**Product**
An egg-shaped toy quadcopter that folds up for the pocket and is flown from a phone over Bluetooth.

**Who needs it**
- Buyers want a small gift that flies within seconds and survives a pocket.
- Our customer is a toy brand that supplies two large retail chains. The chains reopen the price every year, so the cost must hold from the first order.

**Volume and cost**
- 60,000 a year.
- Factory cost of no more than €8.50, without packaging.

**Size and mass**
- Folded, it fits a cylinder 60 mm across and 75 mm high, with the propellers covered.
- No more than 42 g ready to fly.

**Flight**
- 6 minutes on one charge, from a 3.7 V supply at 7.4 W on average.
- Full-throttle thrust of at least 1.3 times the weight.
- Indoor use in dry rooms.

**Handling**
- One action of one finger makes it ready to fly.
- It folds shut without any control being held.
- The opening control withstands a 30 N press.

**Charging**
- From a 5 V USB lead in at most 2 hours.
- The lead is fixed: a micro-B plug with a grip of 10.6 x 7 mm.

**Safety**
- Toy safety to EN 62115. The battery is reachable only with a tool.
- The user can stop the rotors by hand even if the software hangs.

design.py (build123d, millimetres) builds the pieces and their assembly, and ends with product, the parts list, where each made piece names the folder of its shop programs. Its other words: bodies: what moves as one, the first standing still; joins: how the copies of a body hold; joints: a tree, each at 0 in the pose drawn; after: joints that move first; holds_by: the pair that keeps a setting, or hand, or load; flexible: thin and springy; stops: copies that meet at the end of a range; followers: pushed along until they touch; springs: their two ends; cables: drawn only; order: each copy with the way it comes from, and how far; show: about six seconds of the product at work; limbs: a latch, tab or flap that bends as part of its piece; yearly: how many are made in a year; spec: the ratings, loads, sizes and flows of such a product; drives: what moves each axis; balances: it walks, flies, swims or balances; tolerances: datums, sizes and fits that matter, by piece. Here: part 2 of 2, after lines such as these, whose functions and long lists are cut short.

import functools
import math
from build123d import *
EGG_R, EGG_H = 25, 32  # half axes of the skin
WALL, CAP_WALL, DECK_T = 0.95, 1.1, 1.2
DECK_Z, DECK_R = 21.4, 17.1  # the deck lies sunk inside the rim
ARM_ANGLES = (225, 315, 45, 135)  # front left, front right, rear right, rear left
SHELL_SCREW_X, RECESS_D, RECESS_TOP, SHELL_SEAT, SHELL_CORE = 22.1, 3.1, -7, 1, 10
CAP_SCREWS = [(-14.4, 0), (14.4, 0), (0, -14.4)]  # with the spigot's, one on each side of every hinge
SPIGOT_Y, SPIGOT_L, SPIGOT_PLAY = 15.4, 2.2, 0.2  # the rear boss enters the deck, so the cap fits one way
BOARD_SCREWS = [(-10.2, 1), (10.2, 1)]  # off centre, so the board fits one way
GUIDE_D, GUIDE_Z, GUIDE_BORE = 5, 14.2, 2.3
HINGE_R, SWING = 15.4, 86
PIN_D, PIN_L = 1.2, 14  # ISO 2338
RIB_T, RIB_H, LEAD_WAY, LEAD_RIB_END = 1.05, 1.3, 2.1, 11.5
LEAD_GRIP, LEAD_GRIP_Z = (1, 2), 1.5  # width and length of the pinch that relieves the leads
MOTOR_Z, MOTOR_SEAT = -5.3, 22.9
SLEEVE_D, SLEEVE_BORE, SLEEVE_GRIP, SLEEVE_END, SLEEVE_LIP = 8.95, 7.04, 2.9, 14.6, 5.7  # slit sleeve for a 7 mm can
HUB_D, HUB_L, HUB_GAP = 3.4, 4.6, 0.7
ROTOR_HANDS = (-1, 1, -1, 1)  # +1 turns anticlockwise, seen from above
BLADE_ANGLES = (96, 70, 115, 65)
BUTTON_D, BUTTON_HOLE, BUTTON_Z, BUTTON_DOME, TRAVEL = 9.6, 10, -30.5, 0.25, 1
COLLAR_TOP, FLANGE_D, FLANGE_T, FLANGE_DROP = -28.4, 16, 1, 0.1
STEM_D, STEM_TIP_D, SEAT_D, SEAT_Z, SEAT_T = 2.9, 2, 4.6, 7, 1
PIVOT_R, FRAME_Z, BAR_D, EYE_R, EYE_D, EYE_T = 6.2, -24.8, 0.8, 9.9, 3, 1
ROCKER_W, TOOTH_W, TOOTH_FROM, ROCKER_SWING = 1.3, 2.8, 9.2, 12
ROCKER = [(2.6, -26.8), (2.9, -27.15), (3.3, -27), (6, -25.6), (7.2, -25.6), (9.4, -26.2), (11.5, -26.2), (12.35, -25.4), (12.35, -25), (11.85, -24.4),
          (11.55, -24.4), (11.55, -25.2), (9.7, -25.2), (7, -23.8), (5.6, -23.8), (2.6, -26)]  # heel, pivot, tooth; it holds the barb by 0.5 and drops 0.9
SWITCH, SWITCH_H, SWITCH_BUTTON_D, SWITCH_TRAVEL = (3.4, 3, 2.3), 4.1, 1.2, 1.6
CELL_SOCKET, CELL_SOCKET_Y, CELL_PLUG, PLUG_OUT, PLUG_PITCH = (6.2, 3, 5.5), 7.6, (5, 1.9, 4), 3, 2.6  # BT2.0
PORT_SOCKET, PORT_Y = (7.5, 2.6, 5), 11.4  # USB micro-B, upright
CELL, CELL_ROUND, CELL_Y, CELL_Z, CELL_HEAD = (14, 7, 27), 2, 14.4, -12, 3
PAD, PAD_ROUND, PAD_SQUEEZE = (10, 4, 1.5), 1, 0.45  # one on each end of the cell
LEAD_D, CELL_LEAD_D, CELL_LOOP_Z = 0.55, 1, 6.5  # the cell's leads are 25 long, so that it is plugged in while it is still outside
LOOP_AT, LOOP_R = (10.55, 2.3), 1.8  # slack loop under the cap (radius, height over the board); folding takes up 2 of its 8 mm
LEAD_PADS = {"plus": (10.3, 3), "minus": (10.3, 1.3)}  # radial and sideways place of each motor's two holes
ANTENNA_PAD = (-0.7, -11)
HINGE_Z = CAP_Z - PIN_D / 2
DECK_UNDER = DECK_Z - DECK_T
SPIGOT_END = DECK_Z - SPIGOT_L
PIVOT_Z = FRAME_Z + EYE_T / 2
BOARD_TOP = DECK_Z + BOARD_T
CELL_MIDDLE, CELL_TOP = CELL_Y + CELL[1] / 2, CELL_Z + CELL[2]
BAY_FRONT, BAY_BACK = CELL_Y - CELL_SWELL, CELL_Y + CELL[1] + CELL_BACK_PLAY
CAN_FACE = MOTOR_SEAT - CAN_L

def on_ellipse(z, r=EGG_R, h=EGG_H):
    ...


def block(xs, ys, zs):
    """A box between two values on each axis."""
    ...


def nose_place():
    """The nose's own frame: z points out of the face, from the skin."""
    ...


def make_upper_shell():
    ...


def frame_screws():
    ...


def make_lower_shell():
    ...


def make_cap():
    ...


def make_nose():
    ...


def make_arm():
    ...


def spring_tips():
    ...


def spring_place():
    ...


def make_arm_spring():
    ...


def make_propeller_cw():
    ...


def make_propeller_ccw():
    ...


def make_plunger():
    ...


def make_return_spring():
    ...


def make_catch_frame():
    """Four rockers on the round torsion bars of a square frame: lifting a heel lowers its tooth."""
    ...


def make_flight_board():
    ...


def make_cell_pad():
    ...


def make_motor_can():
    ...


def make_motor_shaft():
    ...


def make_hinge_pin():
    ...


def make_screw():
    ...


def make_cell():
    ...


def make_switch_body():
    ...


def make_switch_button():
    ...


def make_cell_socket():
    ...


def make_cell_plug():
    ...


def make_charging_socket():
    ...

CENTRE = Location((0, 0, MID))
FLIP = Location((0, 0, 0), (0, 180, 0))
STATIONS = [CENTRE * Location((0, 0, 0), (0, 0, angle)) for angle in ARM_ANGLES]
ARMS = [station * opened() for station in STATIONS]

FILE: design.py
MOTORS = [arm * Location((CAN_FACE, 0, MOTOR_Z), (0, -90, 0)) for arm in ARMS]
PROPS = [motor * Location((0, 0, HUB_GAP)) * FLIP * Location((0, 0, 0), (0, 0, blade - angle)) for motor, blade, angle in zip(MOTORS, BLADE_ANGLES, ARM_ANGLES)]
UNDER_BOARD = CENTRE * Location((0, 0, DECK_Z)) * FLIP
CELL_PLACE = CENTRE * Location((0, CELL_MIDDLE, CELL_Z))
SCREWS = ([CENTRE * Location((x, y, BOARD_TOP)) for x, y in BOARD_SCREWS]
          + [CENTRE * Location(at) * FLIP for at in (*[(x, y, DECK_UNDER) for x, y in CAP_SCREWS], (0, SPIGOT_Y, SPIGOT_END - DECK_T))]
          + [CENTRE * Location((x, y, FRAME_Z + EYE_T)) for x, y in frame_screws()]
          + [CENTRE * Location((side * SHELL_SCREW_X, 0, -SHELL_SEAT)) * FLIP for side in (-1, 1)])

if __name__ == "__main__":
    arm, arm_spring, pin, screw, pad = make_arm(), make_arm_spring(), make_hinge_pin(), make_screw(), make_cell_pad()
    can, shaft, prop_cw, prop_ccw = make_motor_can(), make_motor_shaft(), make_propeller_cw(), make_propeller_ccw()
    assembly = Compound(children=[
        CENTRE * make_upper_shell(),  # Upper shell-1
        CENTRE * make_lower_shell(),  # Lower shell-1
        CENTRE * make_cap(),  # Cap-1
        CENTRE * nose_place() * make_nose(),  # Nose plug-1
        *[place * arm for place in ARMS],  # Arm
        *[place * Location((HINGE_R, PIN_L / 2, HINGE_Z), (90, 0, 0)) * pin for place in STATIONS],  # Hinge pin
        *[place * spring_place() * arm_spring for place in STATIONS],  # Arm spring
        *[place * can for place in MOTORS],  # Motor can
        *[place * shaft for place in MOTORS],  # Motor shaft
        *[place * prop_cw for place in PROPS[::2]],  # Propeller CW
        *[place * prop_ccw for place in PROPS[1::2]],  # Propeller CCW
        CENTRE * make_plunger(),  # Button plunger-1
        CENTRE * Location((0, 0, SEAT_Z)) * make_return_spring(),  # Return spring-1
        STATIONS[2] * make_catch_frame(),  # Catch frame-1
        CENTRE * Location((0, 0, DECK_Z)) * make_flight_board(),  # Flight board-1
        UNDER_BOARD * make_switch_body(),  # Power switch-1
        UNDER_BOARD * make_switch_button(),  # Power switch button-1
        UNDER_BOARD * Location((0, CELL_SOCKET_Y, 0)) * make_cell_socket(),  # Battery socket-1
        UNDER_BOARD * Location((0, CELL_SOCKET_Y, CELL_SOCKET[2] - CELL_PLUG[2])) * make_cell_plug(),  # Battery plug-1
        CENTRE * Location((0, PORT_Y, BOARD_TOP)) * make_charging_socket(),  # Charging socket-1
        CELL_PLACE * make_cell(),  # Battery-1
        *[CELL_PLACE * Location((0, 0, z)) * pad for z in (CELL[2], -PAD[2])],  # Battery pad
        *[place * screw for place in SCREWS],  # Screw
    ])


def spot(place, *at):
    return [round(v, 3) for v in (place * Location(at)).position]


def way(place, *along):
    return [round(v, 5) for v in (place * Location(along)).position - place.position]


def motor_lead(k, pole):
    """One lead of motor k: out of the sleeve's slit, between the ribs, past the spring, through a slack loop and into the board."""
    side, (pad_r, pad_y) = (1 if pole == "plus" else -1) * LEAD_GRIP[0] / 4, LEAD_PADS[pole]
    under_skin = lambda z, depth=0.45: on_ellipse(z, EGG_R - WALL - depth, EGG_H - WALL - depth)
    on_arm = [(MOTOR_SEAT + 0.1, side, MOTOR_Z + 1.2), (under_skin(-1.5), side, -1.5), (under_skin(2), side, 2), (under_skin(7), side, 7), (under_skin(LEAD_RIB_END), side, LEAD_RIB_END),
              (under_skin(15, 0.6), 1.2 + side, 15), (under_skin(18, 0.6), 1.9 + side, 18), (under_skin(20.5, 0.5), 1.9 + side, 20.5)]
    if (k, pole) == (0, "minus"):
        on_arm[3:7] = [(20.4, side, 7), (18.6, 0.4, 11), (18.2, 1.2, 15), (17.8, 1.7, 18)]
    lane = 1.9 + side
    over_pin = [(HINGE_R, lane, 0.35), (14.3, lane, 0.1), (13, lane, 0.8)]
    loop = [(LOOP_AT[0] + LOOP_R * math.cos(k * math.pi / 4), lane + (pad_y - lane) * k / 5, LOOP_AT[1] + LOOP_R * math.sin(k * math.pi / 4)) for k in range(6)]
    on_body = [(r, y, BOARD_TOP + up) for r, y, up in (*over_pin, *loop, (pad_r, pad_y, 0.1))]
    return {"d": LEAD_D, "finish": LEAD_COLOURS[ROTOR_HANDS[k]][pole], "through": [[f"arm {SIDES[k]}", spot(ARMS[k], *p)] for p in on_arm] + [["body", spot(STATIONS[k], *p)] for p in on_body]}


def cell_lead(side, finish):
    """One lead of the cell: out of its head, down the slit of the bay, round a slack loop and up into the plug."""
    x, plug_end, r = side * CELL_LEAD_D * 0.55, DECK_Z - CELL_SOCKET[2] - PLUG_OUT, (BAY_FRONT - CELL_SOCKET_Y) / 2
    points = [((x, CELL_MIDDLE - CELL[1] / 2 + 1.5, CELL_TOP - 1), [0, -1, -0.4]), ((x, BAY_FRONT, CELL_TOP - CELL_HEAD - 1), [0, -0.1, -1]), ((x, BAY_FRONT, CELL_LOOP_Z), DOWN),
              ((x, BAY_FRONT - r, CELL_LOOP_Z - r), [0, -1, 0]), ((x, CELL_SOCKET_Y, CELL_LOOP_Z), UP), ((side * PLUG_PITCH / 2, CELL_SOCKET_Y, plug_end), UP)]
    return {"d": CELL_LEAD_D, "finish": finish, "through": [["body", spot(CENTRE, *at), heading] for at, heading in points]}


def rocker_box(k):
    """Lowest and highest corner of the room that rocker k takes in the catch frame."""
    half = TOOTH_W / 2 + 0.1
    room = block((ROCKER[0][0] - 0.5, HINGE_R), (-half, half), (COLLAR_TOP, FRAME_Z + 2))
    box = room.rotate(Axis.Z, ARM_ANGLES[k] - ARM_ANGLES[2]).bounding_box()
    return [list(box.min), list(box.max)]


def spin(turns):
    return {f"rotor {side}": IN_LINE[k] + ROTOR_HANDS[k] * 360 * turns for k, side in FOUR}


def fold(angle):
    return {f"arm {side}": angle for side in SIDES}


SIDES = ("front left", "front right", "rear right", "rear left")
FOUR = list(enumerate(SIDES))
PROP_NAMES = ("Propeller CW-1", "Propeller CCW-1", "Propeller CW-2", "Propeller CCW-2")
IN_LINE = [(angle - blade + 90) % 180 - 90 for angle, blade in zip(ARM_ANGLES, BLADE_ANGLES)]  # turns that lay each propeller along its arm
# Seen on its shaft, a motor with white and black leads turns anticlockwise and one with red and blue clockwise; hung shaft down, each turns the other way from above
LEAD_COLOURS = {-1: {"plus": "white pvc", "minus": "black pvc"}, 1: {"plus": "red pvc", "minus": "blue pvc"}}
ANTENNA = [(*ANTENNA_PAD, BOARD_TOP), (0, -10.4, 25), (0, -7.5, 27.8), (3.5, -4.5, 29), (6, -0.5, 29.2), (3.5, 3.2, 29.4), (-2, 3.6, 29.5), (-5.8, 0, 29.2)]  # quarter wave
UP, DOWN = [0, 0, 1], [0, 0, -1]

PURPLE = "#9a2ea4 plastic"
MOTOR_RPM = 60000
MOTOR = f"coreless motor 7 x 15, shaft 1, 3.7 V, {MOTOR_RPM} rpm, 0.7 ohm"
POWER_SWITCH = "push detector switch 3.4 x 3 x 4.1, surface mount, closes at 0.5, travel 1.6, 0.3 N"
product = {
    "name": "Egg-shaped folding toy quadcopter",
    "yearly": 60000,
    "pieces": {
        "Upper shell": {"folder": "upper_shell", "material": "ABS", "finish": PURPLE},
        "Lower shell": {"folder": "lower_shell", "material": "ABS", "finish": PURPLE},
        "Cap": {"folder": "cap", "material": "ABS", "finish": PURPLE},
        "Nose plug": {"folder": "nose_plug", "material": "ABS", "finish": PURPLE},
        "Arm": {"folder": "arm", "material": "ABS", "finish": PURPLE},
        "Arm spring": {"folder": "arm_spring", "material": "spring steel", "finish": "steel", "flexible": True},
        "Propeller CW": {"folder": "propeller_cw", "material": "PA6", "finish": "black plastic"},
        "Propeller CCW": {"folder": "propeller_ccw", "material": "PA6", "finish": "black plastic"},
        "Button plunger": {"folder": "button_plunger", "material": "acetal (POM)", "finish": "white plastic"},
        "Return spring": {"folder": "return_spring", "material": "spring steel", "finish": "steel"},
        "Catch frame": {"folder": "catch_frame", "material": "acetal (POM)", "finish": "white plastic"},
        "Flight board": {"folder": "flight_board", "material": "FR4", "finish": "red solder mask"},
        "Battery pad": {"folder": "battery_pad", "material": "foam", "finish": "black foam"},
        "Hinge pin": {"bought": "ISO2338 1.2x14"},
        "Screw": {"bought": "TAPPING 1.4x4"},
        "Motor can": {"bought": MOTOR, "material": "steel, nickel plated", "finish": "nickel", "grams": 2.4},
        "Motor shaft": {"bought": MOTOR, "material": "stainless steel", "finish": "steel", "grams": 0.1},
        "Power switch": {"bought": POWER_SWITCH, "material": "PA6", "finish": "black plastic", "grams": 0.05},
        "Power switch button": {"bought": POWER_SWITCH, "material": "POM", "finish": "grey plastic", "grams": 0.01},
        "Battery socket": {"bought": "BT2.0 battery socket, upright, two round pins of 1 mm, 9 A", "material": "PA6", "finish": "white plastic", "grams": 0.2},
        "Battery plug": {"bought": "BT2.0 battery plug, keyed, 9 A, on the cell's leads", "material": "PA6", "finish": "white plastic", "grams": 0.2},
        "Charging socket": {"bought": "USB micro-B socket Molex 105133-0001, upright, three through-hole legs, 10000 matings", "material": "stainless steel", "finish": "nickel", "grams": 0.2},
        # The thermistor works the cell's own protection board, so two leads leave the cell.
        "Battery": {"bought": "lithium polymer pouch cell 701427, 3.7 V, 0.2 Ah, 35 C, with protection board and thermistor", "material": "foil pouch, lithium polymer", "finish": "silver foil", "grams": 5},
    },
    "bodies": {"body": ["Upper shell-1"], "plunger": ["Button plunger-1"], "switch button": ["Power switch button-1"],
               **{f"arm {side}": [f"Arm-{k + 1}", f"Motor can-{k + 1}"] for k, side in FOUR},
               **{f"rotor {side}": [f"Motor shaft-{k + 1}", PROP_NAMES[k]] for k, side in FOUR}},
    "joins": [["Upper shell-1", "Lower shell-1", "snap"], ["Battery pad-1", "Upper shell-1", "glue"], ["Battery-1", "Battery pad-1", "glue"], ["Battery-1", "Battery pad-2", "glue"],
              ["Battery plug-1", "Battery socket-1", "press"],
              *[[part, "Flight board-1", "solder"] for part in ("Power switch-1", "Battery socket-1", "Charging socket-1")],
              *[[f"Motor can-{k + 1}", f"Arm-{k + 1}", "press"] for k in range(4)],
              *[[PROP_NAMES[k], f"Motor shaft-{k + 1}", "press"] for k in range(4)]],
    "joints": [{"name": "button", "type": "slide", "on": "body", "moves": "plunger", "at": spot(CENTRE, 0, 0, BUTTON_Z), "axis": UP, "range": [0, TRAVEL]},
               {"name": "switch", "type": "slide", "on": "body", "moves": "switch button", "at": spot(UNDER_BOARD, 0, 0, SWITCH_H), "axis": UP, "range": [0, SWITCH_TRAVEL]},
               *[{"name": f"arm {side}", "type": "hinge", "on": "body", "moves": f"arm {side}", "at": spot(STATIONS[k], HINGE_R, 0, HINGE_Z), "axis": way(STATIONS[k], 0, 1, 0), "range": [0, SWING],
                  "holds_by": [f"Arm-{k + 1}", "Catch frame-1"], "after": {"button": TRAVEL, f"rotor {side}": IN_LINE[k]}} for k, side in FOUR],
               *[{"name": f"rotor {side}", "type": "hinge", "on": f"arm {side}", "moves": f"rotor {side}", "at": spot(MOTORS[k], 0, 0, 0), "axis": way(MOTORS[k], 0, 0, -1)} for k, side in FOUR]],
    "limbs": [{"name": f"catch {side}", "of": "Catch frame-1", "box": rocker_box(k),
               "at": spot(STATIONS[k], PIVOT_R, 0, PIVOT_Z), "axis": way(STATIONS[k], 0, 1, 0), "range": [0, ROCKER_SWING]} for k, side in FOUR],
    "followers": [{"joint": "switch", "between": ["Power switch button-1", "Button plunger-1"], "toward": -1},
                  *[{"joint": f"catch {side}", "between": [f"catch {side}", "Button plunger-1"], "toward": -1} for side in SIDES]],
    "stops": [{"joint": "button", "at": 0, "between": ["Button plunger-1", "Lower shell-1"]}, {"joint": "button", "at": TRAVEL, "between": ["Button plunger-1", "Catch frame-1"]},
              *[{"joint": f"arm {side}", "at": 0, "between": [f"Arm-{k + 1}", stop]} for k, side in FOUR for stop in ("Upper shell-1", "Cap-1")],
              *[{"joint": f"arm {side}", "at": SWING, "between": [f"Arm-{k + 1}", "Lower shell-1"]} for k, side in FOUR]],
    "springs": [{"copy": "Return spring-1", "from": ["plunger", spot(CENTRE, 0, 0, SEAT_Z)], "to": ["body", spot(CENTRE, 0, 0, GUIDE_Z)]},
                *[{"copy": f"Arm spring-{k + 1}", "from": ["body", spot(STATIONS[k] * spring_place(), *spring_tips()[0])], "to": [f"arm {side}", spot(STATIONS[k] * spring_place(), *spring_tips()[1])]} for k, side in FOUR]],
    # The speed is the motor's without load; it gives 0.59 mN m/A and would stall at 3 mN m, so the peak is what the controller allows.
    # Hover takes 31000 rpm and 0.36 mN m. At full throttle, with 0.18 ohm in cell, plug and shunt, the propeller holds it to 37500 rpm and 13.7 gf: 55 gf in all.
    "drives": [{"joint": f"rotor {side}", "by": [f"Motor can-{k + 1}", f"Motor shaft-{k + 1}"], "rated": 0.00045, "peak": 0.0009, "speed": MOTOR_RPM * 6, "brake": False} for k, side in FOUR],
    "balances": True,
    # Rails: VBAT, 3.7 V from the cell (7 A) through the plug J1 (9 A): 1.8 A in hover, 3.9 A at full throttle, 6.4 A at the drives' peak;
    # +2V8 from the regulator U4, 20 mA; VBUS, 5 V at 0.18 A from the USB socket J2 to the charger U5. The lamp D5 shows on, pairing, low cell and charging.
    # Motors: each has its plus lead on VBAT and its minus lead on its own MOSFET (Q1 to Q4, 5.7 A), soldered into the board. There are no brakes or encoders.
    # Sensors: motion sensor U2 and barometer U3 sit on the board's I2C bus. The controller U1 reads the cell's current at the shunt R16, and shuts all four gates
    # when it passes 6.4 A or is more than the throttle asks (a blocked rotor, folded arms), and while a charging lead, which also wakes it, is plugged in.
    # Stop: the button works SW1. A long press makes the on/off chip U6 switch the regulator, so the gates fall whatever U1 does; off, the cell gives 8 uA.
    "cables": [*[motor_lead(k, pole) for k in range(4) for pole in LEAD_PADS], cell_lead(-1, "red pvc"), cell_lead(1, "black pvc"),
               {"d": LEAD_D, "finish": "white pvc", "through": [["body", spot(CENTRE, *p)] for p in ANTENNA]}],
    "order": [
        {"put": ["Upper shell-1"]},
        {"group": "board", "steps": [{"put": ["Flight board-1"]}, {"put": ["Power switch-1", "Power switch button-1"], "from": DOWN, "travel": 10},
                                     {"put": ["Battery socket-1"], "from": DOWN, "travel": 10}, {"put": ["Charging socket-1"], "from": UP, "travel": 10}]},
        *[{"group": f"arm {side}", "steps": [{"put": [f"Arm-{k + 1}"]}, {"put": [f"Motor can-{k + 1}", f"Motor shaft-{k + 1}"], "from": way(MOTORS[k], 0, 0, 1), "travel": 20},
                                             {"put": [f"Arm spring-{k + 1}"], "from": way(ARMS[k], -1, 0, 0), "travel": 15},
                                             {"put": [f"Hinge pin-{k + 1}"], "from": way(ARMS[k], 0, 1, 0), "travel": 17}]} for k, side in FOUR],
        # The motors' leads are soldered from below while the board is still loose, plus to the square pads
        {"put": ["@board"], "from": UP, "travel": 15},
        {"put": ["Screw-1", "Screw-2"], "from": UP, "travel": 12},
        # Each pin clicks into its seats and the heels rest on the ledge, so the sprung arm stays by itself
        *[{"put": [f"@arm {side}"], "from": UP, "travel": 25} for side in SIDES],
        {"put": ["Cap-1"], "from": UP, "travel": 20},
        {"put": [f"Screw-{k}" for k in range(3, 7)], "from": DOWN, "travel": 35},
        {"group": "cell", "steps": [{"put": ["Battery-1"]}, {"put": ["Battery pad-1"], "from": UP, "travel": 5}, {"put": ["Battery pad-2"], "from": DOWN, "travel": 5}]},
        # The cell waits on its leads outside the rim while it is plugged in; pushed home, its upper pad meets the roof square and sticks. The lower pad keeps its outer liner
        {"put": ["Battery plug-1"], "from": DOWN, "travel": 20},
        {"put": ["@cell"], "from": DOWN, "travel": 22},
        {"group": "base", "steps": [{"put": ["Lower shell-1"]}, {"put": ["Button plunger-1"], "from": UP, "travel": 40}, {"put": ["Catch frame-1"], "from": UP, "travel": 55},
                                    {"put": [f"Screw-{k}" for k in range(7, 11)], "from": UP, "travel": 50}, {"put": ["Return spring-1"], "from": UP, "travel": 20},
                                    {"put": ["Nose plug-1"], "from": UP, "travel": 25}]},
        {"put": ["@base"], "from": DOWN, "travel": 40},
        {"put": ["Screw-11", "Screw-12"], "from": DOWN, "travel": 40},
        *[{"put": [PROP_NAMES[k]], "from": way(MOTORS[k], 0, 0, 1), "travel": 6} for k in range(4)],
    ],
    "show": [{"move": spin(5), "seconds": 1.5, "steady": True}, {"move": {"button": TRAVEL}, "seconds": 0.2}, {"move": fold(SWING), "seconds": 1.2}, {"move": {"button": 0}, "seconds": 0.7},
             {"move": {"button": TRAVEL}, "seconds": 0.4}, {"move": fold(0), "seconds": 0.5}, {"move": {"button": 0}, "seconds": 0.2}, {"move": spin(12), "seconds": 1.8, "steady": True}],
    # One core pin forms the sleeve's bore and its crush ribs, so the band holds for both
    "tolerances": {"Arm": {"features": [{"at": [MOTOR_SEAT - SLEEVE_GRIP / 2, 0, MOTOR_Z], "size": [-0.05, 0.04]}]}},
    "spec": {"grams": 34, "size": [None, None, 65], "volts": 3.7, "watts": 7.4, "run_hours": 0.1, "loads": [{"joint": "button", "newtons": 30}]},
}
